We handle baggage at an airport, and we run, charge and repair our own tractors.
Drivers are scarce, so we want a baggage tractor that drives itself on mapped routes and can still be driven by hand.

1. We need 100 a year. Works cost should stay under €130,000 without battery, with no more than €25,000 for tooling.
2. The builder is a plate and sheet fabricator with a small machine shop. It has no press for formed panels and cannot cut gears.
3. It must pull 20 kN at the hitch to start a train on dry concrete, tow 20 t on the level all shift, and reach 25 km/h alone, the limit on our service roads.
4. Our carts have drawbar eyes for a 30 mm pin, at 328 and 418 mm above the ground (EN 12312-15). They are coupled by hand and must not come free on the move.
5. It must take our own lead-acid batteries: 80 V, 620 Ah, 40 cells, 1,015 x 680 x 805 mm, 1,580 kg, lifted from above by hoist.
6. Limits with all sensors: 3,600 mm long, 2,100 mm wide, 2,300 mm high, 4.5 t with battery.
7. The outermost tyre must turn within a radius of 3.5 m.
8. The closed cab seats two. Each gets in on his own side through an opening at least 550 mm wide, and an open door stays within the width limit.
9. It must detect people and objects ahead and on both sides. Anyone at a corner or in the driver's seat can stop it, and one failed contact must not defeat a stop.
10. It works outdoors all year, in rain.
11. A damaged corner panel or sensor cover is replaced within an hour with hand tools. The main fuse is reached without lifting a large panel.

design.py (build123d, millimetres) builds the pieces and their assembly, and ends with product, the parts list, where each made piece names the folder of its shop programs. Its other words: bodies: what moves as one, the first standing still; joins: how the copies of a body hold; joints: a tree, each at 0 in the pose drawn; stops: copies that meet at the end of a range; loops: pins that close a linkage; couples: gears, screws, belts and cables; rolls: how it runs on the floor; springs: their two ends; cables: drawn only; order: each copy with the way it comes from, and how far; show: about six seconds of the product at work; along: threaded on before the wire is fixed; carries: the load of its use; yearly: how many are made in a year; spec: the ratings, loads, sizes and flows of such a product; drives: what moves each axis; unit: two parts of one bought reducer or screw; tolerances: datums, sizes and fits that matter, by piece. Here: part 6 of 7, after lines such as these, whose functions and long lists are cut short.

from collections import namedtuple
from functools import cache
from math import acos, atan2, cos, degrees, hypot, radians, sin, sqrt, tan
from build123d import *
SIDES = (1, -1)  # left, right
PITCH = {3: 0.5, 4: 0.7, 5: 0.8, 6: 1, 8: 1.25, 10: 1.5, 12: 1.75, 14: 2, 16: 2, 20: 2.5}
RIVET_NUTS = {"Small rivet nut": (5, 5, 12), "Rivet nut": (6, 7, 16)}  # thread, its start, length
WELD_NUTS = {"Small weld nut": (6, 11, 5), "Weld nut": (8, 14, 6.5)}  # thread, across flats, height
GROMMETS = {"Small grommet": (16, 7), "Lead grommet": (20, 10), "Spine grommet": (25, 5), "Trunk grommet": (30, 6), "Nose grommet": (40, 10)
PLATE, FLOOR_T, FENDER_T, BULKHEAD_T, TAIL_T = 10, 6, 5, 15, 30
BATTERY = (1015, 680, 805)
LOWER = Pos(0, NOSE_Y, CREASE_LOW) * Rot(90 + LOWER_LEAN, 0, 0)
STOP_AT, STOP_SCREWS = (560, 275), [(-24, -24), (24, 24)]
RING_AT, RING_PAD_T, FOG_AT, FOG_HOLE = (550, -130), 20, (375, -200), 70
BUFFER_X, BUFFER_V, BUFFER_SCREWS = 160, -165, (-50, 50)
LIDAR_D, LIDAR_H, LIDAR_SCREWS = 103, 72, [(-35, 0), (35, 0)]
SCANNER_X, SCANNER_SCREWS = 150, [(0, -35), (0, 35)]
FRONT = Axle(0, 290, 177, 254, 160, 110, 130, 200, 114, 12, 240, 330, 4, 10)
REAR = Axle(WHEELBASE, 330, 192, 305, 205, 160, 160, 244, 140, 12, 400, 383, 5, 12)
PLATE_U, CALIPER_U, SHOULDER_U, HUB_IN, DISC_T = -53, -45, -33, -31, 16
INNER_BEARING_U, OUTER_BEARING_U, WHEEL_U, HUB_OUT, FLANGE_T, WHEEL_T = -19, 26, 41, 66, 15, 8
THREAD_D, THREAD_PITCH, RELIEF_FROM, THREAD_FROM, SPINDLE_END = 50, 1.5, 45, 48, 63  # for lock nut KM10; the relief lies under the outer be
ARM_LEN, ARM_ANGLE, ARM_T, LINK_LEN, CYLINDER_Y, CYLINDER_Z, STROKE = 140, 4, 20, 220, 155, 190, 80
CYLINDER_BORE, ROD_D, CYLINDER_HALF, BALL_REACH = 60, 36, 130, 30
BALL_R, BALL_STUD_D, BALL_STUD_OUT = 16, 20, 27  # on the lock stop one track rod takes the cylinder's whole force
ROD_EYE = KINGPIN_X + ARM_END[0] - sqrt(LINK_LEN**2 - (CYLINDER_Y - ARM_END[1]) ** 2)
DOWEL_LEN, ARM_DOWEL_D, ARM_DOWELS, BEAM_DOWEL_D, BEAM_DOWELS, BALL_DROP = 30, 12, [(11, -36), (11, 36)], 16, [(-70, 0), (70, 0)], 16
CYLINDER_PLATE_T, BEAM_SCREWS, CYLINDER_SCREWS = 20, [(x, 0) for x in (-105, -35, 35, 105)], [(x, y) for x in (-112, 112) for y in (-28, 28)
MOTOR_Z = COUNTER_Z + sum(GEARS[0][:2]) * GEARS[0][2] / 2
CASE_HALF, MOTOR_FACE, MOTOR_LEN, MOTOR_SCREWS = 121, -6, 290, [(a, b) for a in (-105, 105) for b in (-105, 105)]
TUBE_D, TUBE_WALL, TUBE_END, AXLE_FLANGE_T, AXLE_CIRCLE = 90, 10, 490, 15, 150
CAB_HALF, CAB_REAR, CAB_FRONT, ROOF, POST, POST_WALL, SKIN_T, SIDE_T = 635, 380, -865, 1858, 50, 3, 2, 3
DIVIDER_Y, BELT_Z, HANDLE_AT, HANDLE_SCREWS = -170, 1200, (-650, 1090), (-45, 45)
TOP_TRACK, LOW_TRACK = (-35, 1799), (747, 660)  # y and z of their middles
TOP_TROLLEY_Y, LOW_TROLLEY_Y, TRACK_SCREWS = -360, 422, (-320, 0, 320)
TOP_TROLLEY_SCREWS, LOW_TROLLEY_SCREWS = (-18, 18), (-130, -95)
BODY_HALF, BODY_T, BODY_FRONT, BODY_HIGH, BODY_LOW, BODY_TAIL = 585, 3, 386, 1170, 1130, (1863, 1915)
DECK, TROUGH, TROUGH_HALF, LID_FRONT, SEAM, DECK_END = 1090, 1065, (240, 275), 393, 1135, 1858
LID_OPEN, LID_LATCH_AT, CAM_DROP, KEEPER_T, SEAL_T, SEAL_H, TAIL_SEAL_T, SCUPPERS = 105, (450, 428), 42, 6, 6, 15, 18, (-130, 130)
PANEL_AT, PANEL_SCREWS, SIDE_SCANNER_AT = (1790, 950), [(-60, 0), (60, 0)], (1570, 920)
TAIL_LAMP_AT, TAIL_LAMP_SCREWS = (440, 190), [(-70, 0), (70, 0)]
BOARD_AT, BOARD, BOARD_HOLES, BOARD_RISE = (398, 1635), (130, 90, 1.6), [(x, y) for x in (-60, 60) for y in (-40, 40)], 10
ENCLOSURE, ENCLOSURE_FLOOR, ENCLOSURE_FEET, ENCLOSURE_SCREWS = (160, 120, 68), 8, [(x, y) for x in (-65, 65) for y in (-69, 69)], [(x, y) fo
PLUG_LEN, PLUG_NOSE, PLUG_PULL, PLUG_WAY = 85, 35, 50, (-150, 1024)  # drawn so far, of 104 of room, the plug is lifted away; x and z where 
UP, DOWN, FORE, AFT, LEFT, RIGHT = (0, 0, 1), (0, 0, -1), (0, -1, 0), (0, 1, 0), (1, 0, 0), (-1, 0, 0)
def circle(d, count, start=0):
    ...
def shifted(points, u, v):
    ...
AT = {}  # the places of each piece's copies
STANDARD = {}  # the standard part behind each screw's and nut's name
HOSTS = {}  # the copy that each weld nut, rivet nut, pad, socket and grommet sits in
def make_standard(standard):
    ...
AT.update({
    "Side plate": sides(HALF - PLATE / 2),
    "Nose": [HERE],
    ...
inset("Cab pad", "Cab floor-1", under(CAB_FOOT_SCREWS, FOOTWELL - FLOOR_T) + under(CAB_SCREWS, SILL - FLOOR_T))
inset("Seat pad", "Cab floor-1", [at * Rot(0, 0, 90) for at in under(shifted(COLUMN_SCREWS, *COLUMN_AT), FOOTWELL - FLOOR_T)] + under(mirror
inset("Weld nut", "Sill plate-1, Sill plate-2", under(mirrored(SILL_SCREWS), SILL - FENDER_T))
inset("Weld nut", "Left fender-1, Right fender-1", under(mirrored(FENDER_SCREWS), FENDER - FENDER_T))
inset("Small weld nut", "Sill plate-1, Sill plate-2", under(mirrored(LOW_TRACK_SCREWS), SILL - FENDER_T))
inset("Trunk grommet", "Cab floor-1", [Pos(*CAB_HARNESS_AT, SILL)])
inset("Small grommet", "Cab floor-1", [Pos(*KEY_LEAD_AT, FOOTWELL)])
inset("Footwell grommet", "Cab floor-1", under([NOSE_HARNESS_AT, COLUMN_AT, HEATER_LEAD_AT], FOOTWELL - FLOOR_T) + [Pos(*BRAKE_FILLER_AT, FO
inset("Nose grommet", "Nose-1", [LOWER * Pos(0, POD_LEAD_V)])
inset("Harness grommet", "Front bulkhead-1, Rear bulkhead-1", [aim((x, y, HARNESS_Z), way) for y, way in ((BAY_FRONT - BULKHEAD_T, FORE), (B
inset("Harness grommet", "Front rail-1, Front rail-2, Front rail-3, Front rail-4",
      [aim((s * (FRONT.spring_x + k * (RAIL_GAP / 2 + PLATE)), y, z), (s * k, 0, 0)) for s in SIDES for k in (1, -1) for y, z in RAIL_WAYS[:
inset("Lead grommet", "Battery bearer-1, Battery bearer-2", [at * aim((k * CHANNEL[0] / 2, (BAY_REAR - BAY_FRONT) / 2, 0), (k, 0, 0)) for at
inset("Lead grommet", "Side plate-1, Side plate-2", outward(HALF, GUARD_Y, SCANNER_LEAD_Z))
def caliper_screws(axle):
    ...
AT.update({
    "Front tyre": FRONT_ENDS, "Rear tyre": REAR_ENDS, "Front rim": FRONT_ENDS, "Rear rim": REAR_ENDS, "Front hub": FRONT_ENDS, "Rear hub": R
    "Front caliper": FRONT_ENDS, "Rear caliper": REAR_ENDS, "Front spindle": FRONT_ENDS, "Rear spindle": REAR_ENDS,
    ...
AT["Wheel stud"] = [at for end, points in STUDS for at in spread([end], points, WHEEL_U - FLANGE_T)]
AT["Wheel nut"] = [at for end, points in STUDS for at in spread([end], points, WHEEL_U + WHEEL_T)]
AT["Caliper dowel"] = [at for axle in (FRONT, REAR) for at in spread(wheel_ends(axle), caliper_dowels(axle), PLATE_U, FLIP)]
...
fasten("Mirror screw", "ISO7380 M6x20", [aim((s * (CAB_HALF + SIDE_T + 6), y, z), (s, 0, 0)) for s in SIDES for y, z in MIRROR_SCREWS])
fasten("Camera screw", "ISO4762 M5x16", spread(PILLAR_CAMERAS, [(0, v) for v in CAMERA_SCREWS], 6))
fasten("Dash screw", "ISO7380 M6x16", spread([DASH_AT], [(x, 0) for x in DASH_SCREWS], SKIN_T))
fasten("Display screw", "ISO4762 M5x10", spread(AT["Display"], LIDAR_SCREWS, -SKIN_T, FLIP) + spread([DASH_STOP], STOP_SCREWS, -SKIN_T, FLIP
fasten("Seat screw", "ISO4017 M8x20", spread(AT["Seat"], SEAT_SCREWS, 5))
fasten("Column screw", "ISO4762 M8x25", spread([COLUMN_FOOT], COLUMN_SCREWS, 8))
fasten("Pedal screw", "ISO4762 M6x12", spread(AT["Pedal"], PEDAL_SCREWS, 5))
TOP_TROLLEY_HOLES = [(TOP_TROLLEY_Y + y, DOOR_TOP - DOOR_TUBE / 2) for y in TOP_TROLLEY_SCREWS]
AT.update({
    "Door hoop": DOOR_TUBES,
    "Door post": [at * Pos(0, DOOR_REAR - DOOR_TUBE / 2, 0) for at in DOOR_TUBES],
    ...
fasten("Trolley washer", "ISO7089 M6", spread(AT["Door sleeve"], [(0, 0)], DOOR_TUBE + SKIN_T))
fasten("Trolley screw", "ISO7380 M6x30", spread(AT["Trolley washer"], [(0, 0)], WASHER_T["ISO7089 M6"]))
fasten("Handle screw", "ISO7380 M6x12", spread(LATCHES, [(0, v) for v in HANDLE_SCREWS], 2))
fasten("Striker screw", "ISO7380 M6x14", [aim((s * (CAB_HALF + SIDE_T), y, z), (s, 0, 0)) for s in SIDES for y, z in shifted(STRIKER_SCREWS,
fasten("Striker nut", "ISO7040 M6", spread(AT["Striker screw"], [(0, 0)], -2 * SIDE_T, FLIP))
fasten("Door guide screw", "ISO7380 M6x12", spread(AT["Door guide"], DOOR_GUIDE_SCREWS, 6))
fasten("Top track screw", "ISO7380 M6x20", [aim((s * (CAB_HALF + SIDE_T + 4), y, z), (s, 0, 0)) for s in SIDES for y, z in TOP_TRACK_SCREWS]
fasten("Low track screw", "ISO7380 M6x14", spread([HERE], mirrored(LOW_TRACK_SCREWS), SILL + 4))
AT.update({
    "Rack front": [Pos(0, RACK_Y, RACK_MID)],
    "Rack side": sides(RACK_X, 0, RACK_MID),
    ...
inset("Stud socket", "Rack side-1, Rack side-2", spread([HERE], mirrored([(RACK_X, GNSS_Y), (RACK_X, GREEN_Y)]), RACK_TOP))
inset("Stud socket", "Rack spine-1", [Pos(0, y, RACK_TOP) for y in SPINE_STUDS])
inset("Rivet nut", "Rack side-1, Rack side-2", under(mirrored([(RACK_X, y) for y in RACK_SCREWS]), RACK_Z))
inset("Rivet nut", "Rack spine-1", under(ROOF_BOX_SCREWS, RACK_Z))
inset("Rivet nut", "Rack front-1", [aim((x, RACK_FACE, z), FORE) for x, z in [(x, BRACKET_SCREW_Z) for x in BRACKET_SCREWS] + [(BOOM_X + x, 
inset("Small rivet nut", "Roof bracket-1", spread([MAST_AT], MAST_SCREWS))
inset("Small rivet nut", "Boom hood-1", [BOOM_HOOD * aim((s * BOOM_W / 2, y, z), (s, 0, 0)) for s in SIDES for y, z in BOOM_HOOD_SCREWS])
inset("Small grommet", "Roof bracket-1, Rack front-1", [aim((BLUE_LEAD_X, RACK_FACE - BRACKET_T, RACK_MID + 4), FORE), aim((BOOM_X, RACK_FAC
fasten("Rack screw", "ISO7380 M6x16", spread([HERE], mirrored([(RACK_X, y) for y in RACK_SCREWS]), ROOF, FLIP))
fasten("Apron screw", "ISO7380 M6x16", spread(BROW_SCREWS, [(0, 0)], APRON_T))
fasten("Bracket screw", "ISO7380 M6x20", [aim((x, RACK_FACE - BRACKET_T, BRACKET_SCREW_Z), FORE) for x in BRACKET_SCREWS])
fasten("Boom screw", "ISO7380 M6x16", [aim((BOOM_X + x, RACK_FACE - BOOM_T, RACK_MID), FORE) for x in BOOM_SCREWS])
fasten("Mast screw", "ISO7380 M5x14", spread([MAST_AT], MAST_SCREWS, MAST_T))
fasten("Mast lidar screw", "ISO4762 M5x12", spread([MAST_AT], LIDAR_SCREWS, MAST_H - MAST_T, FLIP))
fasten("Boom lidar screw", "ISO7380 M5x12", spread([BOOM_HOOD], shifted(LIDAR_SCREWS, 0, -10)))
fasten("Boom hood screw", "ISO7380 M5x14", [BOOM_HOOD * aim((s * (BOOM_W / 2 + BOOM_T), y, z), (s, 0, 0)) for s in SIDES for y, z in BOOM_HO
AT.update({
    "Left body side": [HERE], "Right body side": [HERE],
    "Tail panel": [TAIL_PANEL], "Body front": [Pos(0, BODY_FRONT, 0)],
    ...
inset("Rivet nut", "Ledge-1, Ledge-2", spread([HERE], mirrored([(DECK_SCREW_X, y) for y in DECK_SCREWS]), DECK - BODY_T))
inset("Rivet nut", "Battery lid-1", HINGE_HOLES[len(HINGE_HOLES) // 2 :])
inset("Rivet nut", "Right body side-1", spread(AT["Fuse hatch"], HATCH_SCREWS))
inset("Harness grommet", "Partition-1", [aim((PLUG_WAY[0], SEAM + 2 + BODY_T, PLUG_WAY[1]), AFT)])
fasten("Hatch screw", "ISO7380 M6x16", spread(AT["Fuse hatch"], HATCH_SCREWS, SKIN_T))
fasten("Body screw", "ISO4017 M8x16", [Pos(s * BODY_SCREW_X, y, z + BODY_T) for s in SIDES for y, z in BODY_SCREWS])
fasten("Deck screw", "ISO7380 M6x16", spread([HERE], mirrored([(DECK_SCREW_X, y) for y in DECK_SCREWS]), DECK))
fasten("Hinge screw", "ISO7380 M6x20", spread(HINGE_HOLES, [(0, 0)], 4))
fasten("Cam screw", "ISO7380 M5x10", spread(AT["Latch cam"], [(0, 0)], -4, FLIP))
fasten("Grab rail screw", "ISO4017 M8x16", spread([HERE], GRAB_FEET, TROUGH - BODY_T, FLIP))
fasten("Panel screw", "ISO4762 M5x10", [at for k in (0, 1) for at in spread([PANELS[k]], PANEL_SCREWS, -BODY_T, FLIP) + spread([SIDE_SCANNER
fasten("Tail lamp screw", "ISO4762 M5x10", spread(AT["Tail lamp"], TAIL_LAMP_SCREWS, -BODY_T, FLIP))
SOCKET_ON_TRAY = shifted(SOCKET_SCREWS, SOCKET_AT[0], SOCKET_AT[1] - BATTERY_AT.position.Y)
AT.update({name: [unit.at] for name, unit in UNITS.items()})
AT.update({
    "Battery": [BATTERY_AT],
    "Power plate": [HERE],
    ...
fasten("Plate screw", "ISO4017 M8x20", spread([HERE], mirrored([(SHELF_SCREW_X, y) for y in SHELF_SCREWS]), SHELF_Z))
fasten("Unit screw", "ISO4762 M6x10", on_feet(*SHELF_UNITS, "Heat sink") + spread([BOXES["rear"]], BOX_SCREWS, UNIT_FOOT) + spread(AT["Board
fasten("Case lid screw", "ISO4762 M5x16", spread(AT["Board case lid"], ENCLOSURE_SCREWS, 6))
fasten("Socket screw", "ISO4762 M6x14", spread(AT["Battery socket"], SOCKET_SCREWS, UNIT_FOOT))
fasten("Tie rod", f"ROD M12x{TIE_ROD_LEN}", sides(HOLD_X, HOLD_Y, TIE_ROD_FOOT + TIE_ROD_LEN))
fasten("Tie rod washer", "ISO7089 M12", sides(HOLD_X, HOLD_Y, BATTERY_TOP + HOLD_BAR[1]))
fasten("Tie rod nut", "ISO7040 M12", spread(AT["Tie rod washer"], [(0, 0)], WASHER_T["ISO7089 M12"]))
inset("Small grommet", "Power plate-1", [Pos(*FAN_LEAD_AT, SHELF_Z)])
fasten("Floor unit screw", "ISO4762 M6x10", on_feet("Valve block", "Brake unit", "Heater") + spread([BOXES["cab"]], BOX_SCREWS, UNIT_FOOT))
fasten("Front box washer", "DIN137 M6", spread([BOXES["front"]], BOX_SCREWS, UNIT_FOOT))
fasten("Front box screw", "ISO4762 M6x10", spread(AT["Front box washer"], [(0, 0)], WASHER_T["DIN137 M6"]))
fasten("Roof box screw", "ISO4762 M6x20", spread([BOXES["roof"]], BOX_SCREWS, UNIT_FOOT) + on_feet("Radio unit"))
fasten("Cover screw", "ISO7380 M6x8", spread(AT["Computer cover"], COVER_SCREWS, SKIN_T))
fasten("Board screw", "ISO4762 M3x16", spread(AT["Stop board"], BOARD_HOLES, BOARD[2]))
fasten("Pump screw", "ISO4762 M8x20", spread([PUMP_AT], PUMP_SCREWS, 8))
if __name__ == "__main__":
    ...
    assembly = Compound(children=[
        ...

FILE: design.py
        *[at * make_standard(STANDARD["Dash screw"]) for at in AT["Dash screw"]],  # Dash screw
        *[at * make_standard(STANDARD["Display screw"]) for at in AT["Display screw"]],  # Display screw
        *[at * make_standard(STANDARD["Seat screw"]) for at in AT["Seat screw"]],  # Seat screw
        *[at * make_standard(STANDARD["Column screw"]) for at in AT["Column screw"]],  # Column screw
        *[at * make_standard(STANDARD["Pedal screw"]) for at in AT["Pedal screw"]],  # Pedal screw
        *[at * make_standard(STANDARD["Trolley washer"]) for at in AT["Trolley washer"]],  # Trolley washer
        *[at * make_standard(STANDARD["Trolley screw"]) for at in AT["Trolley screw"]],  # Trolley screw
        *[at * make_standard(STANDARD["Handle screw"]) for at in AT["Handle screw"]],  # Handle screw
        *[at * make_standard(STANDARD["Striker screw"]) for at in AT["Striker screw"]],  # Striker screw
        *[at * make_standard(STANDARD["Striker nut"]) for at in AT["Striker nut"]],  # Striker nut
        *[at * make_standard(STANDARD["Door guide screw"]) for at in AT["Door guide screw"]],  # Door guide screw
        *[at * make_standard(STANDARD["Top track screw"]) for at in AT["Top track screw"]],  # Top track screw
        *[at * make_standard(STANDARD["Low track screw"]) for at in AT["Low track screw"]],  # Low track screw
        *[at * make_standard(STANDARD["Rack screw"]) for at in AT["Rack screw"]],  # Rack screw
        *[at * make_standard(STANDARD["Apron screw"]) for at in AT["Apron screw"]],  # Apron screw
        *[at * make_standard(STANDARD["Bracket screw"]) for at in AT["Bracket screw"]],  # Bracket screw
        *[at * make_standard(STANDARD["Boom screw"]) for at in AT["Boom screw"]],  # Boom screw
        *[at * make_standard(STANDARD["Mast screw"]) for at in AT["Mast screw"]],  # Mast screw
        *[at * make_standard(STANDARD["Mast lidar screw"]) for at in AT["Mast lidar screw"]],  # Mast lidar screw
        *[at * make_standard(STANDARD["Boom lidar screw"]) for at in AT["Boom lidar screw"]],  # Boom lidar screw
        *[at * make_standard(STANDARD["Boom hood screw"]) for at in AT["Boom hood screw"]],  # Boom hood screw
        *[at * make_standard(STANDARD["Body screw"]) for at in AT["Body screw"]],  # Body screw
        *[at * make_standard(STANDARD["Window guard screw"]) for at in AT["Window guard screw"]],  # Window guard screw
        *[at * make_standard(STANDARD["Deck screw"]) for at in AT["Deck screw"]],  # Deck screw
        *[at * make_standard(STANDARD["Hatch screw"]) for at in AT["Hatch screw"]],  # Hatch screw
        *[at * make_standard(STANDARD["Hinge screw"]) for at in AT["Hinge screw"]],  # Hinge screw
        *[at * make_standard(STANDARD["Cam screw"]) for at in AT["Cam screw"]],  # Cam screw
        *[at * make_standard(STANDARD["Grab rail screw"]) for at in AT["Grab rail screw"]],  # Grab rail screw
        *[at * make_standard(STANDARD["Panel screw"]) for at in AT["Panel screw"]],  # Panel screw
        *[at * make_standard(STANDARD["Tail lamp screw"]) for at in AT["Tail lamp screw"]],  # Tail lamp screw
        *[at * make_standard(STANDARD["Plate screw"]) for at in AT["Plate screw"]],  # Plate screw
        *[at * make_standard(STANDARD["Unit screw"]) for at in AT["Unit screw"]],  # Unit screw
        *[at * make_standard(STANDARD["Case lid screw"]) for at in AT["Case lid screw"]],  # Case lid screw
        *[at * make_standard(STANDARD["Socket screw"]) for at in AT["Socket screw"]],  # Socket screw
        *[at * make_standard(STANDARD["Tie rod"]) for at in AT["Tie rod"]],  # Tie rod
        *[at * make_standard(STANDARD["Tie rod washer"]) for at in AT["Tie rod washer"]],  # Tie rod washer
        *[at * make_standard(STANDARD["Tie rod nut"]) for at in AT["Tie rod nut"]],  # Tie rod nut
        *[at * make_standard(STANDARD["Floor unit screw"]) for at in AT["Floor unit screw"]],  # Floor unit screw
        *[at * make_standard(STANDARD["Front box washer"]) for at in AT["Front box washer"]],  # Front box washer
        *[at * make_standard(STANDARD["Front box screw"]) for at in AT["Front box screw"]],  # Front box screw
        *[at * make_standard(STANDARD["Roof box screw"]) for at in AT["Roof box screw"]],  # Roof box screw
        *[at * make_standard(STANDARD["Cover screw"]) for at in AT["Cover screw"]],  # Cover screw
        *[at * make_standard(STANDARD["Board screw"]) for at in AT["Board screw"]],  # Board screw
        *[at * make_standard(STANDARD["Pump screw"]) for at in AT["Pump screw"]],  # Pump screw
    ])


# ---------------------------------------------------------------- What each piece is

WHITE, BLACK, DARK, GREY, YELLOW, GLASS = "#f1f0ea paint", "#18181a paint", "#2b2b2e paint", "#8d9291 paint", "#eeb020 paint", "#15171b plastic"
S235, S355, DC01, ALU = "mild steel S235", "structural steel S355", "steel DC01", "aluminium 5052-H32"
MADE = [
    (S355, WHITE, "Side plate, Front rail, Rear rail, Front bulkhead, Rear bulkhead, Battery floor, Tail plate, Bump plate, Damper lug, Ring pad, Cab pad, Seat pad, Battery guide"),
    (S235, WHITE, "Nose, Nose shelf, Cab floor, Battery bearer, Sill plate, Left fender, Right fender, Pod shell, Pod top, Guard top, Guard skirt, Left hoop, Right hoop, Cab foot, Cab post, "
                  "Roof bow, Cowl, Cab sill, Rack front, Rack side, Rack spine, Roof bracket, Ledge, Grab rail, Battery pad, Lid keeper, Keeper guide, Body lug"),
    (DC01, WHITE, "Grille, Cab side, Roof, Back wall, Left boom, Right boom, Boom hood, Lidar mast, Visor, Visor post, Pod hood, Hood cheek, Left body side, Right body side, Tail panel, Body front, Screen header"),
    (S235, YELLOW, "Left wing, Right wing"),
    (DC01, DARK, "Kick panel, Dash, Door skin"),
    (S235, DARK, "Door hoop, Door post, Door rail"),
    (S235, BLACK, "Guard tray, Spring saddle, Hitch guide, Ballast, Battery clamp, Window guard"),
    (S355, BLACK, "Front beam, Knuckle, Steering arm, Cylinder plate, Front caliper plate, Rear caliper plate, Spring clamp, Shackle link, Rebound hoop, Axle flange, Axle tube, "
                  "Hitch plate, Hitch jaw"),
    ("alloy steel 42CrMo4", BLACK, "Rear spindle"),
    (S355, "zinc steel", "Hitch handle, Door striker"),
    ("alloy steel 42CrMo4", "blackened steel", "Front spindle"),
    ("alloy steel 42CrMo4", "zinc steel", "Hitch pin, U-bolt"),
    ("alloy steel 42CrMo4", "steel", "Kingpin"),
    ("ductile iron", BLACK, "Front hub, Rear hub"),
    ("cast iron", "cast iron", "Front disc, Rear disc"),
    ("phosphor bronze", "phosphor bronze", "Thrust washer"),
    (ALU, WHITE, "Deck, Battery lid, Deck rib, Rib guide, Lid lug"),
    (ALU, "#8f7a5a paint", "Tread plate, Handed tread plate"),
    (ALU, "aluminium", "Power plate, Computer cover"),
    ("rubber EPDM", "black rubber", "Guard mat, Cowl seal"),
    ("FR4", "green plastic", "Stop board"),
    (DC01, WHITE, "Partition, Fuse hatch, Left rack apron, Right rack apron"),
    (S235, WHITE, "Hinge pad"),
    (S235, DARK, "Door hook"),
    (ALU, WHITE, "Vent hood"),
]


def thread(male, d, points, start, end, axis="z", pitch=None):
    spot = lambda p, w: {"x": [w, *p], "y": [p[0], w, p[1]], "z": [*p, w]}[axis]
    return [{"male": male, "d": d, "pitch": pitch or PITCH[d], "from": spot(p, start), "to": spot(p, end)} for p in points]


def bought(name, finish, material, grams, threads=()):
    return {"bought": name, "finish": finish, "material": material, "grams": grams, **({"threads": list(threads)} if threads else {})}


STEEL, PLASTIC, CASE, RUBBER, DULL = "steel C45", "PA6-GF30", "aluminium A380", "rubber EPDM", "#1c1c1e plastic"
CENTRE = [(0, 0)]
STUD, BARREL = thread(True, 12, CENTRE, 0, -12, pitch=1), thread(True, 22, CENTRE, 0, -20, pitch=1.5)
GEARBOX = "drive axle gearbox: two-stage spur reducer 22:1 on tapered roller bearings, with bevel differential and two induction-hardened full-floating half shafts, 7000 N m"
MOTOR = "AC induction traction motor 80 V 27 kW, 110 N m rated, 330 peak, 4500 rpm, with encoder and temperature sensor"
CYLINDER = "through-rod hydraulic steering cylinder 60/36 x 160, 160 bar, with a port in each end block"
PLUNGER = "indexing plunger M16 x 1.5, pin 8, sprung 8 to 28 N"
HEADLIGHT, CONNECTOR = "LED headlamp with indicator 24 V 25 W, aimable by 4 degrees each way", "battery plug and socket 640 A, DIN 43589, for 95 mm2"
GAS_SPRING, LID_LOCK = "gas spring 8/18, 100 N, 369 to 610 between eyes, end-damped", "quarter-turn latch with T-handle, M22 x 1.5, IP65"
BOARD_CASE = "die-cast enclosure 160 x 120 x 74, IP67, with gasket and seven cable glands"
TRACK_ROD, LATCH = "adjustable track rod 220 with an axial and an angled ball joint, balls 32, studs M20, 25 kN", "sliding door slam latch with sprung bolt, outer paddle and inner release, brass inserts"
FRONT_WHEEL, REAR_WHEEL, TAPER = "wheel 5.00F-10 with pneumatic tyre 6.50 R10", "wheel 5.00S-12 with pneumatic tyre 7.00 R12", "tapered roller bearing 32011, 55 x 90 x 23"
DAMPER, STEERER, HINGE = "telescopic damper, 90 stroke", "steering column with wheel, hydrostatic metering unit 80 cm3, and 24 V levers for direction, indicators, wipers and horn", "butt hinge 80 x 84"
TOP_SLIDE, LOW_SLIDE, PANE = "hanging door track with trolley, 650 travel, and a hold-open clip of 120 N", "side door track with trolley, 650 travel", "tinted door window in its rubber channel"
STOP, INCHING = "emergency stop box 24 V, two channels, brass inserts", "inching station 24 V with two buttons and a two-channel emergency stop, brass inserts"
WIPER = "wiper gear motor 24 V 40 W, 6 N m, spindle housing M16 x 1"
MIRROR = "%s mirror 250 x 140 on its arm, with a sprung friction ball joint of 3 N m"
CALIPER = "hydraulic disc brake caliper with pads, a dowel hole, a dowel slot and 24 V parking actuator, for a disc of %d"
BOUGHT = {
    "Front tyre": bought(FRONT_WHEEL, "black rubber", "rubber NR", 17000), "Front rim": bought(FRONT_WHEEL, GREY, S235, 9000),
    "Rear tyre": bought(REAR_WHEEL, "black rubber", "rubber NR", 24000), "Rear rim": bought(REAR_WHEEL, GREY, S235, 12000),
    "Front caliper": bought(CALIPER % FRONT.disc, BLACK, "ductile iron", 2000, thread(False, 10, caliper_screws(FRONT), CALIPER_U, HUB_IN - 0.2)),
    "Rear caliper": bought(CALIPER % REAR.disc, BLACK, "ductile iron", 2000, thread(False, 10, caliper_screws(REAR), CALIPER_U, HUB_IN - 0.2)),
    "Caliper dowel": bought("hardened pull dowel ISO 8735 10 x 20", "steel", "bearing steel 100Cr6", 10),
    "Bearing cone": bought(TAPER, "steel", "bearing steel 100Cr6", 400), "Bearing cup": bought(TAPER, "steel", "bearing steel 100Cr6", 160),
    "Hub seal": bought("radial shaft seal 65 x 90 x 10", "black rubber", "rubber NBR", 40),
    "Hub nut": bought("lock nut KM10, M50 x 1.5", "blackened steel", STEEL, 140, thread(False, THREAD_D, CENTRE, 0, 11, pitch=THREAD_PITCH)),
    "Tab washer": bought("tab washer MB10", "steel", DC01, 16),
    "Wheel nut": bought("hexagon flange wheel nut M14 x 1.5, flange 30, class 10", "zinc steel", "bolt steel 23MnB4", 28, thread(False, 14, CENTRE, 0, 14, pitch=1.5)),
    "Wheel stud": bought("press-in wheel stud M14 x 1.5 x 40, knurled, 10.9", "zinc steel", "bolt steel 23MnB4", 60, thread(True, 14, CENTRE, FLANGE_T + 2, 40, pitch=1.5)),
    "Hub cap": bought("grease cap 90", BLACK, DC01, 180),
    "Speed sensor": bought("Hall wheel speed sensor M12, 24 V", "stainless steel", "stainless steel 304", 40, thread(True, 12, CENTRE, 12.5, -40, pitch=1)),
    **dict.fromkeys(("Speed sensor nut", "Mode lamp nut"), bought("lock nut M12 x 1", "stainless steel", "stainless steel 304", 4, thread(False, 12, CENTRE, -4, 0, pitch=1))),
    "Front spring": bought("leaf spring 620 x 60, 4 leaves of 10, bushed eyes, 550 N/mm", BLACK, "spring steel", 10000),
    "Rear spring": bought("leaf spring 620 x 60, 5 leaves of 12, bushed eyes, 1200 N/mm", BLACK, "spring steel", 14000),
    "Shackle sleeve": bought("shackle bush 16 x 36 x 74: two steel tubes with a bonded elastic layer, 25 kN", "steel", S355, 330),
    "Spring shim": bought("shim washer DIN 988 17 x 24 x 1.5", "steel", "spring steel", 3),
    "Bump stop": bought("rubber bump stop 50 x 55 with M10 stud", "black rubber", "rubber NR", 130, thread(True, 10, CENTRE, 0, 12)),
    "Damper tube": bought(DAMPER, BLACK, S355, 1300), "Damper rod": bought(DAMPER, "chrome", STEEL, 600),
    "Damper pin": bought("shoulder screw ISO 7379 16 x 50, M12", "blackened steel", "alloy steel 42CrMo4", 130, thread(True, 12, CENTRE, -50, -68)),

    "Steering link": bought(TRACK_ROD, BLACK, STEEL, 1050), "Link pin": bought(TRACK_ROD, "blackened steel", "alloy steel 42CrMo4", 250, thread(True, BALL_STUD_D, CENTRE, BALL_DROP + ARM_T - 3, BALL_DROP + ARM_T + BALL_STUD_OUT)),
    "Rod ball": bought(TRACK_ROD, "blackened steel", "alloy steel 42CrMo4", 250, thread(True, BALL_STUD_D, CENTRE, -BALL_REACH, -BALL_REACH - 22, pitch=1.5)),
    "Cross pin": bought("heavy slotted spring pin ISO 8752 10 x 60", "blackened steel", "spring steel", 23),
    "Grease nipple": bought("grease nipple DIN 71412 M6", "zinc steel", "free-cutting steel 11SMnPb30", 3, thread(True, 6, CENTRE, 0, -5.5)),
    "Arm dowel": bought("hardened dowel ISO 8734 12 x 30", "steel", "bearing steel 100Cr6", 26),
    **dict.fromkeys(("Beam dowel", "Drive dowel"), bought("hardened dowel ISO 8734 16 x 30", "steel", "bearing steel 100Cr6", 47)),
    "Axle dowel": bought("heavy slotted spring pin ISO 8752 16 x 30", "blackened steel", "spring steel", 27),
    "Kingpin bush": bought("bronze bush 25 x 32 x 25 with grease hole and grooves", "phosphor bronze", "phosphor bronze", 68),
    "Thrust bearing": bought("banded and sealed thrust ball bearing, 25 x 42 x 11", "steel", "bearing steel 100Cr6", 60),
    "Kingpin shim": bought("shim washer DIN 988 25 x 35 x 0.5, chosen from 0.2 to 0.8", "steel", "spring steel", 2),
    "Angle sensor": bought("absolute magnetic angle sensor 24 V, two channels, CAN", DULL, PLASTIC, 60), "Sensor magnet": bought("diametral magnet in a carrier 20 x 4 with a pilot stem", "aluminium", "aluminium 6061-T6", 6),
    "Steering cylinder": bought(CYLINDER, BLACK, S355, 5000, thread(False, 12, CYLINDER_SCREWS, CYLINDER_TOP - CYLINDER_Z, CYLINDER_TOP - CYLINDER_Z - 22)),
    "Steering rod": bought(CYLINDER, "chrome", STEEL, 3800, [t for s in SIDES for t in thread(False, BALL_STUD_D, CENTRE, s * (ROD_EYE - BALL_REACH), s * (ROD_EYE - BALL_REACH - 26), "x", 1.5)]),
    "Gear case": bought(GEARBOX, BLACK, "ductile iron", 72000, [t for s in SIDES for t in thread(False, 12, circle(AXLE_CIRCLE, 6), s * CASE_HALF, s * (CASE_HALF - 22), "x")]
                        + thread(False, 12, shifted(MOTOR_SCREWS, 0, MOTOR_Z), MOTOR_FACE, MOTOR_FACE + 22, "x")),
    "Differential": bought(GEARBOX, "steel", STEEL, 20000), "Input pinion": bought(GEARBOX, "steel", STEEL, 750), "Countershaft": bought(GEARBOX, "steel", STEEL, 6800),
    "Side gear": bought(GEARBOX, "steel", STEEL, 700), "Shaft bearing": bought(GEARBOX, "steel", "bearing steel 100Cr6", 230), "Pinion bearing": bought(GEARBOX, "steel", "bearing steel 100Cr6", 290),
    "Differential bearing": bought(GEARBOX, "steel", "bearing steel 100Cr6", 590),
    "Motor housing": bought(MOTOR, "aluminium", CASE, 16000), "Motor stator": bought(MOTOR, "copper", "electrical steel M400-50A", 32000), "Motor rotor": bought(MOTOR, "steel", STEEL, 21000),
    "Motor bearing": bought(MOTOR, "steel", "bearing steel 100Cr6", 290), "Motor encoder": bought(MOTOR, DULL, PLASTIC, 120),
    "Half shaft": bought(GEARBOX, "blackened steel", "alloy steel 42CrMo4", 7200),
    "Plunger body": bought(PLUNGER, "stainless steel", "stainless steel 303", 45, thread(True, 16, CENTRE, 0, -20, pitch=1.5)), "Plunger pin": bought(PLUNGER, DULL, "stainless steel 303", 35),
    "Headlamp": bought(HEADLIGHT, DULL, "PC", 500), "Headlamp insert": bought(HEADLIGHT, "#4a4c4e plastic", "PC", 600),
    "Stop box": bought(STOP, "#e8c030 plastic", "PC", 170, thread(False, 5, STOP_SCREWS, 0, 12)), "Stop button": bought(STOP, "#c0281e plastic", "PC", 40),
    "Inching panel": bought(INCHING, "#4a452c plastic", "PC", 300, thread(False, 5, PANEL_SCREWS, 0, 10)), "Rear stop button": bought(INCHING, "#c0281e plastic", "PC", 40),
    "Load ring": bought("swivel load ring M16 x 30, 1.5 t", YELLOW, "alloy steel 42CrMo4", 2000, thread(True, 16, CENTRE, 0, -PLATE - RING_PAD_T)),
    "Fog lamp": bought("LED position lamp 70 in a push-in rubber housing, 24 V 3 W", "#e8ecea plastic", RUBBER, 120),
    "Round marker": bought("LED side marker 36 in a push-in rubber housing, 24 V 1 W", "#8a4a30 plastic", RUBBER, 30),
    "Long marker": bought("LED side indicator 130 x 52 in a push-in rubber housing, 24 V 2 W", "#d08a48 plastic", RUBBER, 60),
    "Buffer": bought("rubber buffer 210 x 90 with two M8 inserts", "black rubber", "rubber NR", 1000, thread(False, 8, [(0, v) for v in BUFFER_SCREWS], 0, 15)),
    "Lidar": bought("16-layer lidar 24 V 8 W, Ethernet", "#22303f paint", CASE, 830, thread(False, 5, LIDAR_SCREWS, 0, 10)),
    "Nose camera": bought("Ethernet camera 24 V 4 W", "#27332c paint", CASE, 250, thread(False, 5, EYE_SCREWS, 0, 10)),
    "Sounder": bought("warning sounder 24 V 3 W, brass inserts", "#d0702c plastic", PLASTIC, 90, thread(False, 5, EYE_SCREWS, 0, 10)),
    "Safety scanner": bought("outdoor safety laser scanner 24 V 7 W", BLACK, CASE, 1150, thread(False, 6, SCANNER_SCREWS, 0, 10)),
    "Side scanner": bought("side laser scanner 24 V 5 W", "#26261f paint", CASE, 700, thread(False, 5, LIDAR_SCREWS, 0, 10)),
    "Windscreen": bought("curved laminated windscreen, tinted, 5 thick", GLASS, "glass", 10500),
    "Screen bead": bought("polyurethane glazing adhesive, a bead of 20 x 3", "black rubber", "TPU", 350),
    "Rear window": bought("toughened rear window, tinted", GLASS, "glass", 4000),
    "Work lamp": bought("LED work lamp in a push-in rubber housing, 24 V 6 W", DULL, RUBBER, 200),
    "Wiper motor": bought(WIPER, BLACK, CASE, 880, thread(True, 16, CENTRE, 12, -SKIN_T, pitch=1)), "Wiper spindle": bought(WIPER, "steel", STEEL, 25),
    "Wiper nut": bought("wiper spindle nut M16 x 1", "blackened steel", STEEL, 10, thread(False, 16, CENTRE, 0, 6, pitch=1)),
    "Wiper arm": bought("wiper arm with blade, for a knurled spindle of 8", BLACK, DC01, 250),
    "Pillar camera": bought("side camera 24 V 3 W", DULL, PLASTIC, 90),
    "Left mirror": bought(MIRROR % "left", DULL, PLASTIC, 650), "Left mirror arm": bought(MIRROR % "left", BLACK, S235, 250),
    "Right mirror": bought(MIRROR % "right", DULL, PLASTIC, 650), "Right mirror arm": bought(MIRROR % "right", BLACK, S235, 250),
    "Display": bought("7 inch touchscreen 24 V 8 W, brass inserts", DULL, "PC-ABS", 700, thread(False, 5, LIDAR_SCREWS, 0, 10)),
    "Key switch": bought("key switch 80 V 5 A, M22 x 1.5", "chrome", "zinc", 70, BARREL),
    "Heater switch": bought("rotary switch 80 V DC 2 A, three positions, M22 x 1.5", DULL, PLASTIC, 30, BARREL),
    "Lamp switch": bought("rotary switch 24 V 2 A, three positions, M22 x 1.5", DULL, PLASTIC, 30, BARREL),
    "Mode switch": bought("key selector switch 24 V 2 A, manual or driverless, two channels, M22 x 1.5", "chrome", "zinc", 70, BARREL),
    "Parking switch": bought("push-pull parking brake switch 24 V 2 A, two channels, M22 x 1.5", "#e8c030 plastic", PLASTIC, 45, BARREL),
    "Reset button": bought("lit push button 24 V 2 A, M22 x 1.5", "#2c50b0 plastic", PLASTIC, 25, BARREL),
    **dict.fromkeys(("Switch nut", "Latch nut"), bought("panel nut M22 x 1.5", "zinc steel", S235, 12, thread(False, 22, CENTRE, 0, 6, pitch=1.5))),
    "Seat": bought("sprung seat with belt and rails", "#3a3c3e plastic", "PVC", 18000),
    "Steering column": bought(STEERER, BLACK, S235, 9000), "Steering wheel": bought(STEERER, DULL, "PP", 1600), "Column switch": bought(STEERER, DULL, PLASTIC, 450),
    "Pedal": bought("floor treadle with two-channel sender", DULL, PLASTIC, 900),
    "Window frame": bought(PANE, "black rubber", RUBBER, 900), "Door glass": bought(PANE, GLASS, "glass", 4300), "Window bar": bought(PANE, "#4a4c4e plastic", "PVC", 50),
    "Latch case": bought(LATCH, DULL, CASE, 220), "Latch bolt": bought(LATCH, "stainless steel", "stainless steel 304", 35), "Door guide": bought("sliding door floor guide for 22", DULL, "POM", 45),
    "Door handle": bought(LATCH, DULL, PLASTIC, 250, thread(False, 6, [(0, v) for v in HANDLE_SCREWS], 0, 9)),
    "Top track": bought(TOP_SLIDE, WHITE, "aluminium 6063-T6", 900),
    "Top trolley": bought(TOP_SLIDE, "zinc steel", S235, 250, thread(False, 6, shifted(TOP_TROLLEY_HOLES, -TOP_TROLLEY_Y, -TOP_TRACK[1]), 8, 2, "x")),
    "Low track": bought(LOW_SLIDE, BLACK, "aluminium 6063-T6", 850),
    "Low trolley": bought(LOW_SLIDE, "zinc steel", S235, 450, thread(False, 6, [(y, 0) for y in LOW_TROLLEY_SCREWS], 0, -6, "x")),
    **{name: bought(f"membrane grommet for a hole of {hole}", "black rubber", RUBBER, round(hole * (long + 6) / 100)) for name, (hole, long) in GROMMETS.items()},
    **{name: bought(f"weld nut DIN 929 M{d}", "steel", S235, round(flats**2 * high / 220), thread(False, d, CENTRE, 0, high)) for name, (d, flats, high) in WELD_NUTS.items()},
    **{name: bought(f"knurled blind rivet nut M{d} x {long}, flush head", "zinc steel", S235, d - 3, thread(False, d, CENTRE, -clear, -long)) for name, (d, clear, long) in RIVET_NUTS.items()},
    "Stud socket": bought("weld-in socket M12 x 1, 18 x 12", "steel", S235, 13, thread(False, 12, CENTRE, 0, -12, pitch=1)),
    "Door sleeve": bought("steel sleeve 6.4 x 10 x 20", DARK, S235, 7),
    "Track buffer": bought("rubber buffer 30 x 45", "black rubber", RUBBER, 40),
    "Rack cap": bought("tube plug 50 x 40", "#f1f0ea plastic", "HDPE", 12), "Spine cap": bought("tube plug 100 x 40", "#f1f0ea plastic", "HDPE", 25),
    "Slot strip": bought("push-in T-section filler strip for a slot of 6", "black rubber", RUBBER, 10),
    "Visor trim": bought("edge protection strip for 4 mm", "black rubber", RUBBER, 45),
    "Satellite antenna": bought("GNSS antenna 148, stud M12", "#ecebd6 plastic", "ASA", 400, STUD),
    "Small antenna": bought("Wi-Fi dome antenna, stud M12", DULL, "ASA", 200, STUD), "Large antenna": bought("cellular dome antenna, stud M12", DULL, "ASA", 450, STUD),
    "Orange beacon base": bought("LED beacon, orange, 24 V 10 W", DULL, "PC", 220, STUD), "Orange beacon lens": bought("LED beacon, orange, 24 V 10 W", "#f04818 plastic", "PC", 90),
    "Green beacon base": bought("LED beacon, green, 24 V 10 W", DULL, "PC", 220, STUD), "Green beacon lens": bought("LED beacon, green, 24 V 10 W", "#129050 plastic", "PC", 90),
    "Mode lamp": bought("LED signal lamp, blue, 24 V 4 W", "#2c2c90 plastic", "PC", 140, STUD),
    "Blanking plug": bought("blanking plug M12 x 1", DULL, "PA6", 4, STUD),
    "Hinge leaf": bought(HINGE, BLACK, "stainless steel 304", 170), "Hinge flap": bought(HINGE, BLACK, "stainless steel 304", 130),
    "Lid seal": bought("self-adhesive closed-cell EPDM foam strip 15 x 6", "black rubber", "foam", 15), "Tail seal": bought("self-adhesive closed-cell EPDM foam strip 15 x 18", "black rubber", "foam", 42),
    "Lid latch": bought(LID_LOCK, BLACK, "zinc", 55, thread(True, 22, CENTRE, 0, 4 - CAM_DROP, pitch=1.5)), "Latch handle": bought(LID_LOCK, BLACK, "zinc", 130, thread(False, 5, CENTRE, -CAM_DROP - 3.8, 8 - CAM_DROP)),
    "Latch cam": bought("cam 34 for a quarter-turn latch, square 8", "zinc steel", S235, 25),
    "Gas spring tube": bought(GAS_SPRING, BLACK, S235, 210), "Gas spring rod": bought(GAS_SPRING, "chrome", STEEL, 135),
    "Gas spring pin": bought("shoulder screw ISO 7379 8 x 12, M6", "blackened steel", "alloy steel 42CrMo4", 12, thread(True, 6, CENTRE, -12, -23)),
    "Rail boot": bought("rubber foot boot for 16 rod", "black rubber", RUBBER, 25),
    "Tail lamp": bought("LED stop, tail, turn and reverse lamp 24 V 8 W, brass inserts", "#a01c18 plastic", "PC", 350, thread(False, 5, TAIL_LAMP_SCREWS, 0, 10)),
    "Battery": bought("lead-acid traction battery 80 V 620 Ah, 1015 x 680 x 805", "#3c4044 paint", S235, 1580000, thread(False, 6, SOCKET_ON_TRAY, BATTERY[2] - 20, BATTERY[2] - 30)),
    "Battery socket": bought(CONNECTOR, DULL, "PA6", 900), "Battery plug": bought(CONNECTOR, DULL, "PA6", 900),
    "Branch box": bought("sealed branch box 80 V: key contactor 100 A, and fuses of 50, 25, 16 and 2 A", DULL, "PBT-GF30 V0", 900),
    "Heat sink": bought("finned heat sink 280 x 180, 0.05 K/W, with two guarded IP68 fans 24 V 14 W", "aluminium", "aluminium 6063-T6", 4000),
    "Radio unit": bought("two-antenna GNSS receiver with cellular and Wi-Fi router, 24 V 8 W, Ethernet, four coaxial sockets", BLACK, CASE, 600),
    "Board case": bought(BOARD_CASE, GREY, CASE, 850, thread(False, 3, BOARD_HOLES, ENCLOSURE_FLOOR, 2) + thread(False, 5, ENCLOSURE_SCREWS, ENCLOSURE[2], ENCLOSURE[2] - 14)),
    "Board case lid": bought(BOARD_CASE, GREY, CASE, 190),
    "Main fuse": bought("sealed fuse box with negative bar, 400 A main fuse and 100 A branch fuse", DULL, "PBT-GF30 V0", 400),
    "Main contactor": bought("main contactor 80 V 400 A with precharge, 24 V coil and mirror contact", DULL, "PBT-GF30 V0", 1900),
    "Traction inverter": bought("traction inverter 80 V, 400 A for an hour, 1100 A peak, CAN, two-channel safe torque off, fan output, IP65", "aluminium", CASE, 9500),
    "Pump inverter": bought("pump inverter 80 V 80 A, CAN", "aluminium", CASE, 2500),
    "Converter": bought("isolated DC converter 80 V to 24 V, 800 W, IP67", "aluminium", CASE, 2200),
    "Backup battery": bought("backup module 24 V 9 Ah, sealed lead, with outputs fused at 30, 5 and 5 A that go off after the supply does", "#3c4044 plastic", "ABS", 5800),
    "Navigation computer": bought("fanless navigation computer 24 V 60 W with inertial unit, IP67", BLACK, CASE, 2800),
    "Safety controller": bought("safety and vehicle controller 24 V 10 W, CAN, IP67", "#e8c030 plastic", "PC", 600),
    "Ethernet switch": bought("Ethernet switch 24 V 6 W, M12", "aluminium", CASE, 400),
    "Valve block": bought("steering valve block with proportional valve 24 V 30 W behind a spring-closed shut-off valve 24 V 18 W, relief and filter, set to 120 bar", "aluminium", "aluminium 6061-T6", 3400),
    "Brake unit": bought("two-circuit brake booster and by-wire actuator 24 V 200 W, 160 bar, applied by its spring when the 24 V hold input drops", BLACK, CASE, 7500),
    "Heater": bought("cab heater 80 V 1500 W with relay, thermostat and thermal fuse", DULL, "PP-GF30", 3500),
    "Junction box": bought("junction box 24 V 30 A, three M23 hybrid sockets of 30 A and twenty keyed M12 sockets, with safe inputs, fused outputs and Ethernet switch", DULL, "PBT-GF30", 1000),
    "Board spacer": bought("spacer 3.2 x 6 x 10", "brass", "brass C360", 2),
    "Power pack": bought("hydraulic power pack 80 V 2.5 kW, brushless, 8 l/min at 120 bar, with tank", BLACK, CASE, 16000),
}
PIECES = {name: {"folder": name.lower().replace(" ", "_").replace("-", "_"), "material": material, "finish": finish} for material, finish, kinds in MADE for name in kinds.split(", ")}
PIECES.update(BOUGHT)
PIECES.update({name: {"bought": standard, "finish": "zinc steel"} for name, standard in STANDARD.items()})
PIECES["Roof screw"]["finish"] = PIECES["Apron screw"]["finish"] = "blackened steel"
PIECES["Spindle screw"]["finish"] = "zinc flake steel"  # ISO 10683: class 12.9 is not electroplated
PIECES["Hitch handle"]["threads"] = thread(True, HANDLE_D, CENTRE, 0, HANDLE_THREAD)
PIECES["Hitch pin"]["threads"] = thread(False, HANDLE_D, CENTRE, HITCH_PIN[-1][1], HITCH_PIN[-1][1] - HANDLE_THREAD - 2)


# ---------------------------------------------------------------- Bodies, joins and the order of assembly


def copies(kinds, share=0, of=1):
    """The copies of the pieces named, or one of several equal shares of each; "Seat-2" names a single copy."""
    found = []
    for kind in kinds.split(", "):
        count = len(AT.get(kind, ())) // of
        found += [f"{kind}-{share * count + k + 1}" for k in range(count)] if kind in AT else [kind]
    return found


def put(kinds, way, travel, share=0, of=1):
    return [{"put": copies(kinds, share, of), "from": [round(v, 4) for v in way], "travel": travel}]


def lead(kinds, *moves):
    """A way in of several straight moves, each (direction, length), told from the piece's place outward."""
    return [{"put": copies(kinds), "path": [[round(v * length, 2) for v in way] for way, length in moves]}]


def facing(copy):
    kind, _, number = copy.rpartition("-")
    return tuple(round(v, 4) + 0.0 for v in Plane(AT[kind][int(number) - 1]).z_dir)


def fit(kinds, travel=60, share=0, of=1, sense=1):
    """Steps that bring the copies in along their own z: one for each piece and direction."""
    steps = {}
    for copy in copies(kinds, share, of):
        steps.setdefault((copy.rpartition("-")[0], facing(copy)), []).append(copy)
    return [{"put": names, "from": [sense * v for v in way], "travel": travel} for (_, way), names in steps.items()]


def insets(hosts, kinds=HOSTS, travel=20):
    """Steps that bring in what sits in these pieces."""
    mine = copies(hosts)
    return fit(", ".join(f"{name}-{k + 1}" for name in kinds for k, host in enumerate(HOSTS[name]) if host in mine), travel)


def group(name, steps, way, travel, *more):
    return [{"group": name, "steps": steps}, *(lead("@" + name, (way, travel), *more) if more else put("@" + name, way, travel))]


def each(make, count=2):
    return [step for k in range(count) for step in make(k)]


def pair(kinds, travel):
    """Left and right copies, each from its own side."""
    return each(lambda k: put(kinds, OUT[k], travel, k, 2))


def joined(how, first, second):
    """Each copy of the first piece to the second; where there are several of that, to its own."""
    a, b = copies(first), copies(second)
    return [[copy, b[k * len(b) // len(a)], how] for k, copy in enumerate(a)]


OUT, IN, SIDE_NAME, END_NAME = (LEFT, RIGHT), (RIGHT, LEFT), ("left", "right"), ("Front", "Rear")
WELDED_IN = (*WELD_NUTS, "Cab pad", "Seat pad", "Stud socket")
SET_IN = (*RIVET_NUTS, *GROMMETS)  # after painting
NOSE_OUT = tuple(Plane(LOWER).z_dir)


def wheel_body(w):
    end, k = END_NAME[w // 2], w % 2
    own = f"{end} tyre, {end} rim, {end} hub, {end} disc, {end} disc screw, " + ("Hub cap", "Half shaft, Drive dowel, Half shaft screw, Side gear")[w // 2]
    return copies(own, k, 2) + copies("Bearing cup, Hub seal, Wheel stud, Wheel nut", w, 4)


def knuckle_body(k):
    return (copies("Knuckle, Kingpin bush, Grease nipple, Lock stop screw, Lock stop nut, Front caliper plate, Front spindle, Spindle screw, Front caliper, Steering arm, Arm dowel, Arm screw, "
                   "Link pin, Link nut, Angle sensor, Angle sensor screw", k, 2) + copies("Bearing cone, Tab washer, Hub nut, Caliper dowel, Caliper screw", k, 4))


DOOR = "Door hoop, Door post, Door rail, Door hook, Door sleeve, Door skin, Window frame, Door glass, Window bar, Door handle, Latch case, Handle screw, Top trolley, Low trolley, Trolley washer, Trolley screw"
BODIES = {
    "chassis": [],
    "front axle": copies("Front beam, Kingpin, Cross pin, Sensor magnet, Thrust bearing, Kingpin shim, Thrust washer, Beam dowel, Cylinder plate, Beam screw, Cylinder screw, Steering cylinder, Front spring, Clamp bolt")
    + copies("Spring clamp, Damper pin", 0, 2),
    "rear axle": copies("Gear case, Shaft bearing, Pinion bearing, Differential bearing, Motor housing, Motor stator, Motor bearing, Motor encoder, Motor screw, Axle flange, Axle dowel, Axle tube, Axle screw, Spring saddle, "
                        "Rear spindle, Rear caliper plate, Caliper plate screw, Rear caliper, Speed sensor, Speed sensor nut, Rear spring, U-bolt, U-bolt nut") + copies("Spring clamp, Bearing cone, Tab washer, Hub nut, Caliper dowel, Caliper screw", 1, 2),
    "differential": ["Differential-1"], "countershaft": ["Countershaft-1"], "rotor": ["Motor rotor-1", "Input pinion-1"],
    "steering rod": copies("Steering rod, Rod ball"),
    "steering wheel": ["Steering wheel-1"],
    "hitch pin": ["Hitch pin-1", "Hitch handle-1"], "hitch lock": ["Plunger pin-1"], "battery plug": ["Battery plug-1"],
    "battery lid": copies("Battery lid, Deck rib-1, Deck rib-2, Deck rib-3, Vent hood, Rib guide, Lid lug, Lid latch, Latch nut, Hinge flap") + copies("Tread plate, Handed tread plate, Hinge screw, Gas spring pin", 1, 2)
    + [f"Rivet nut-{k + 1}" for k, host in enumerate(HOSTS["Rivet nut"]) if host == "Battery lid-1"],
}

for k, side in enumerate(SIDE_NAME):
    BODIES.update({
        f"{side} knuckle": knuckle_body(k), f"front {side} wheel": wheel_body(k), f"rear {side} wheel": wheel_body(k + 2),
        f"{side} link": [f"Steering link-{k + 1}"], f"{side} latch": [f"Latch bolt-{k + 1}"],
        f"{side} damper tube": [f"Damper tube-{k + 1}"], f"{side} damper rod": [f"Damper rod-{k + 1}"], f"{side} door": copies(DOOR, k, 2),
        f"wiper {k + 1}": copies("Wiper spindle, Wiper arm", k, 2), f"{side} mirror": [f"{side.title()} mirror-1"],
        f"{side} lid latch": copies("Latch handle, Latch cam, Cam screw", k, 2), f"{side} gas rod": [f"Gas spring rod-{k + 1}"], f"{side} gas tube": [f"Gas spring tube-{k + 1}"],
    })

WELDS = [  # MAG fillets, MIG on aluminium; stitched along thin skins, with seam sealer between
    ("Battery bearer, Front bulkhead, Rear bulkhead", "Battery floor"), ("Front rail, Cab floor, Sill plate", "Front bulkhead"), ("Front rail, Damper lug", "Cab floor"),
    ("Rear rail, Sill plate", "Rear bulkhead"), ("Rear rail", "Tail plate"), ("Bump plate-1", "Front rail-1"), ("Bump plate-2", "Front rail-3"), ("Bump plate-3", "Rear rail-1"), ("Bump plate-4", "Rear rail-3"),
    ("Bump plate-1", "Front rail-2"), ("Bump plate-2", "Front rail-4"), ("Bump plate-3", "Rear rail-2"), ("Bump plate-4", "Rear rail-4"),
    ("Damper lug-1", "Front rail-1"), ("Damper lug-2", "Front rail-3"), ("Left fender", "Rear rail-1"), ("Right fender", "Rear rail-3"), ("Left fender, Right fender", "Side plate"), ("Sill plate", "Side plate"),
    ("Side plate", "Cab floor"), ("Side plate", "Front bulkhead"), ("Side plate", "Rear bulkhead"), ("Side plate", "Battery floor"), ("Side plate", "Tail plate"), ("Side plate, Cab floor, Nose shelf", "Nose"),
    ("Cab post-1, Roof bow, Cowl, Cab foot-1, Roof, Cab side-1", "Left hoop"), ("Cab post-2, Roof bow, Cowl, Cab foot-2, Roof, Cab side-2", "Right hoop"), ("Cab post", "Cab sill"), ("Cab post", "Back wall"),
    ("Cab side", "Cab post"), ("Door post", "Door hoop"), ("Door rail", "Door hoop"), ("Door hook", "Door hoop"), ("Door rail", "Door post"), ("Door skin", "Door hoop"), ("Door skin", "Door post"),
    ("Rack side, Rack spine", "Rack front"), ("Pod top", "Pod shell"), ("Hood cheek", "Pod top"), ("Hood cheek", "Pod hood"), ("Lidar mast, Visor", "Visor post"),
    ("Guard skirt", "Guard top"), ("Ledge-1, Tail panel, Body front, Partition", "Left body side"), ("Ledge-2, Tail panel, Body front, Partition", "Right body side"),
    ("Hinge pad", "Partition"), ("Hinge pad", "Ledge"), ("Left rack apron, Right rack apron", "Rack front"),
    ("Ring pad", "Nose"), ("Battery bearer", "Front bulkhead"), ("Battery bearer", "Rear bulkhead"), ("Roof bow", "Roof"), ("Roof bow-2, Cab sill", "Back wall"),
    ("Deck rib-1, Deck rib-2, Deck rib-3, Vent hood, Rib guide, Lid lug", "Battery lid"), ("Deck rib-4, Deck rib-5, Deck rib-6", "Deck"), ("Lid keeper, Keeper guide", "Body front"), ("Body lug", "Left body side, Right body side"),
    ("Battery guide", "Battery floor"), ("Battery pad", "Front bulkhead, Rear bulkhead"), ("Screen header", "Left hoop"), ("Screen header", "Right hoop"), ("Screen header", "Roof"),
    ("Axle flange", "Axle tube"), ("Rear spindle", "Axle tube"), ("Spring saddle", "Axle tube"), ("Hitch jaw", "Hitch plate"),
]
PRESSED = [
    ("Bearing cup", "Front hub, Rear hub"), ("Hub seal", "Front hub, Rear hub"), ("Wheel stud", "Front hub, Rear hub"), ("Hub cap", "Front hub"), ("Kingpin bush", "Knuckle"), ("Arm dowel", "Knuckle"),
    ("Drive dowel", "Rear hub"), ("Axle dowel", "Gear case"), ("Cross pin", "Front beam"), ("Shackle link", "Shackle sleeve"), ("Caliper dowel", "Front caliper plate, Rear caliper plate"),
    ("Beam dowel", "Front beam"), ("Fog lamp", "Nose"), ("Round marker", "Side plate"), ("Long marker", "Side plate"), ("Work lamp", "Back wall"),
    ("Wiper arm", "Wiper spindle"),  # a knurled cone with a cap nut
    ("Spine grommet", "Rack spine"), ("Rack cap-1, Rack cap-2", "Rack front"), ("Rack cap-3, Rack cap-4", "Rack side"), ("Spine cap, Slot strip-3", "Rack spine"), ("Slot strip-1, Slot strip-2", "Rack side"), ("Rail boot", "Grab rail"),
]
REAMED_TOGETHER = [["Steering arm", "Knuckle"], ["Cylinder plate", "Front beam"]]  # screwed up before painting, drilled and reamed H7 for their dowels, and marked as pairs
BONDED = [  # polyurethane; the magnets with epoxy
    ("Left hoop, Right hoop, Screen header, Cowl, Windscreen", "Screen bead"), ("Lid seal", "Body front, Partition"), ("Tail seal", "Tail panel"),
    ("Rear window", "Back wall"), ("Window frame", "Door skin"), ("Guard mat", "Guard top"), ("Cowl seal", "Nose shelf"),
    ("Sensor magnet", "Kingpin"), ("Track buffer", "Top track"), ("Visor trim", "Visor"), ("Tread plate", "Deck, Battery lid"), ("Handed tread plate", "Deck, Battery lid"),
]
JOINS = [join for how, pairs in (("weld", WELDS), ("press", PRESSED), ("glue", BONDED), ("rests", [("Battery", "Battery bearer-1"), ("Battery", "Battery bearer-2")]))
         for first, second in pairs for join in joined(how, first, second)]
JOINS += [[f"{name}-{k + 1}", host, "weld" if name in WELDED_IN else "crimp" if name in RIVET_NUTS else "press"] for name, hosts in HOSTS.items() for k, host in enumerate(hosts)]


def hub_steps(w):
    end, k, out, inward = END_NAME[w // 2], w % 2, OUT[w % 2], IN[w % 2]
    steps = (put(f"{end} hub", out, 100, k, 2) + put("Bearing cone, Bearing cup", inward, 60, 2 * w, 8) + put("Hub seal", inward, 30, w, 4) + put("Bearing cone, Bearing cup", out, 60, 2 * w + 1, 8)
             + put("Wheel stud", inward, 110, w, 4) + put(f"{end} disc", inward, 40, k, 2) + fit(f"{end} disc screw", 50, k, 2))
    return (group(f"{end} hub {k + 1}", steps, out, 140) + put("Tab washer", out, 40, w, 4) + put("Hub nut", out, 40, w, 4) + put(f"{end} caliper", FORE, 120, k, 2) + fit("Caliper dowel, Caliper screw", 50, w, 4)
            + (fit("Hub cap", 30, k, 2) if end == "Front" else fit("Drive dowel", 40, k, 2) + fit("Half shaft", 700, k, 2) + fit("Half shaft screw", 50, k, 2)))


def knuckle_steps(k):
    steps = (put("Knuckle", UP, 100, k, 2) + put("Kingpin bush", UP, 50, 2 * k, 4) + put("Kingpin bush", DOWN, 50, 2 * k + 1, 4) + put("Front caliper plate", OUT[k], 30, k, 2)
             + put("Front spindle", OUT[k], 40, k, 2) + fit("Spindle screw", 100, k, 2) + fit("Arm dowel", 30, k, 2) + put("Steering arm", DOWN, 30, k, 2) + fit("Arm screw", 50, k, 2)
             + fit("Grease nipple", 20, k, 2) + fit("Lock stop nut, Lock stop screw", 90, k, 2))
    return (group(f"knuckle {k + 1}", steps, OUT[k], 120) + put("Thrust bearing, Thrust washer", FORE, 100, k, 2) + put("Kingpin shim", FORE, 100, k, 2) + put("Kingpin", UP, 200, k, 2) + fit("Cross pin", 90, k, 2)
            + fit("Sensor magnet, Angle sensor, Angle sensor screw", 30, k, 2) + hub_steps(k))


def tube_steps(k):
    steps = (put("Axle tube", UP, 100, k, 2) + put("Axle flange", IN[k], 40, k, 2) + put("Rear spindle", OUT[k], 40, k, 2) + put("Spring saddle", UP, 80, k, 2))
    return (group(f"axle tube {k + 1}", steps, OUT[k], 30) + fit("Axle screw", 560, k, 2) + fit("Axle dowel", 40, k, 2) + fit("Rear caliper plate, Caliper plate screw", 140, k, 2) + fit("Speed sensor, Speed sensor nut", 60, k, 2, -1)
            + hub_steps(k + 2))


def guard_steps(k):
    return (group(f"guard {k + 1}", put("Guard top", UP, 50, k, 2) + put("Guard skirt", DOWN, 100, k, 2) + put("Guard mat", UP, 20, k, 2), OUT[k], 60) + fit("Guard screw, Guard nut, Skirt screw", 40, k, 2)
            + group(f"scanner {k + 1}", put("Guard tray", UP, 50, k, 2) + insets(f"Guard tray-{k + 1}") + put("Safety scanner", UP, 160, k, 2) + fit("Scanner screw", 30, k, 2), DOWN, 200) + fit("Tray screw", 40, k, 2))


def door_steps(k):
    steps = (put("Door hoop", UP, 50, k, 2) + put("Door post", AFT, 50, k, 2) + put("Door rail", OUT[k], 50, k, 2) + put("Door hook", AFT, 30, k, 2) + fit("Door sleeve", 30, k, 2) + put("Door skin", OUT[k], 50, k, 2)
             + put("Window frame, Door glass, Window bar", OUT[k], 40, k, 2) + fit("Door handle", 30, k, 2) + put("Latch case, Latch bolt", IN[k], 40, k, 2) + fit("Handle screw", 30, k, 2)
             + put("Top track, Top trolley", IN[k], 60, k, 2) + put("Low track, Low trolley", IN[k], 60, k, 2) + fit("Trolley washer, Trolley screw", 40, k, 2) + put("Track buffer", AFT, 30, k, 2))
    return (group(f"door {k + 1}", steps, AFT, 25, (UP, 20), (OUT[k], 120)) + fit("Top track screw, Low track screw", 30, k, 2)
            + lead(f"Door striker-{k + 1}", (IN[k], 20), (AFT, 500), (UP, 420), (IN[k], 300), (AFT, 800)) + fit("Striker screw, Striker nut", 20, k, 2))


def shackle_steps(w):
    return group(f"shackle {w + 1}", put("Shackle sleeve", UP, 30, w, 4) + put("Shackle link", OUT[w % 2], 30, 2 * w, 8) + put("Shackle link", IN[w % 2], 30, 2 * w + 1, 8), DOWN, 300)


def lid_steps():
    """With its cams drawn shut, the lid slides in under the keepers; its rear edge passes over the hinge pads and then drops."""
    built, placed = group("lid", LID, AFT, 15, (UP, 160))
    return [built, {**placed, "turn": {"at": [0, LID_FRONT + 4, DECK - BODY_T], "axis": [1, 0, 0], "angle": 0.3}}]


def gas_pin_steps(k):
    """The upper pin of a gas spring; with the lid drawn shut, its way in is the partition's grommet."""
    x, y, z = (AT["Gas spring pin"][k + 2] * Pos(0, 0, 17)).position  # the pin's middle once it is drawn
    return lead(f"Gas spring pin-{k + 3}", (IN[k], 26), (DOWN, z - PLUG_WAY[1]), (AFT, 110), (RIGHT, x - PLUG_WAY[0]), (AFT, 110), (UP, 140))


CHASSIS = (put("Battery floor", UP, 50) + put("Battery bearer, Battery guide", UP, 80) + put("Front bulkhead", FORE, 50) + put("Rear bulkhead", AFT, 50) + put("Battery pad", UP, 160)
           + put("Sill plate", UP, 50) + insets("Sill plate") + put("Front rail", FORE, 100) + put("Cab floor", UP, 400) + insets("Cab floor", WELDED_IN) + put("Rear rail", AFT, 100) + put("Bump plate", DOWN, 200) + put("Damper lug", DOWN, 100) + put("Left fender, Right fender", UP, 200)
           + insets("Left fender, Right fender") + put("Tail plate", AFT, 50) + pair("Side plate", 50) + group("nose", put("Nose", FORE, 30) + fit("Ring pad", 30), FORE, 300) + put("Nose shelf", facing("Nose shelf-1"), 60)
           + insets("Cab floor, Nose, Front bulkhead, Rear bulkhead, Front rail, Battery bearer, Side plate", SET_IN))
TRACK_RODS = put("Steering cylinder, Steering rod", UP, 100) + each(lambda k: put("Steering link, Rod ball, Link pin", OUT[k], 40, k, 2))
FRONT_AXLE = (put("Front beam", UP, 100) + each(knuckle_steps) + fit("Beam dowel", 30) + put("Cylinder plate", DOWN, 30) + fit("Beam screw")
              + group("cylinder and track rods", TRACK_RODS, DOWN, 100) + fit("Cylinder screw") + fit("Link nut", 30)
              + put("Front spring", UP, 100) + put("Spring clamp", UP, 100, 0, 2) + fit("Clamp bolt", 100))
REAR_AXLE = (put("Gear case, Differential, Input pinion, Countershaft, Side gear, Shaft bearing, Pinion bearing, Differential bearing", UP, 100)
             + put("Motor housing, Motor stator, Motor rotor, Motor bearing, Motor encoder", RIGHT, 160) + fit("Motor screw") + each(tube_steps)
             + put("Rear spring", UP, 100) + put("Spring clamp", UP, 100, 1, 2) + put("U-bolt", DOWN, 220) + fit("U-bolt nut"))
HITCH = (put("Hitch plate", UP, 50) + put("Hitch jaw", AFT, 50) + put("Hitch pin", UP, 240) + put("Hitch guide", UP, 100) + fit("Guide screw", 50) + put("Plunger body, Plunger pin", LEFT, 40)
         + put("Hitch handle", UP, 40))
POD = (put("Pod shell", UP, 50) + fit("Pod top, Hood cheek, Pod hood") + insets("Pod top") + fit("Buffer, Buffer screw, Lidar-1, Pod lidar screw, Nose camera, Sounder, Pod camera screw", 60))
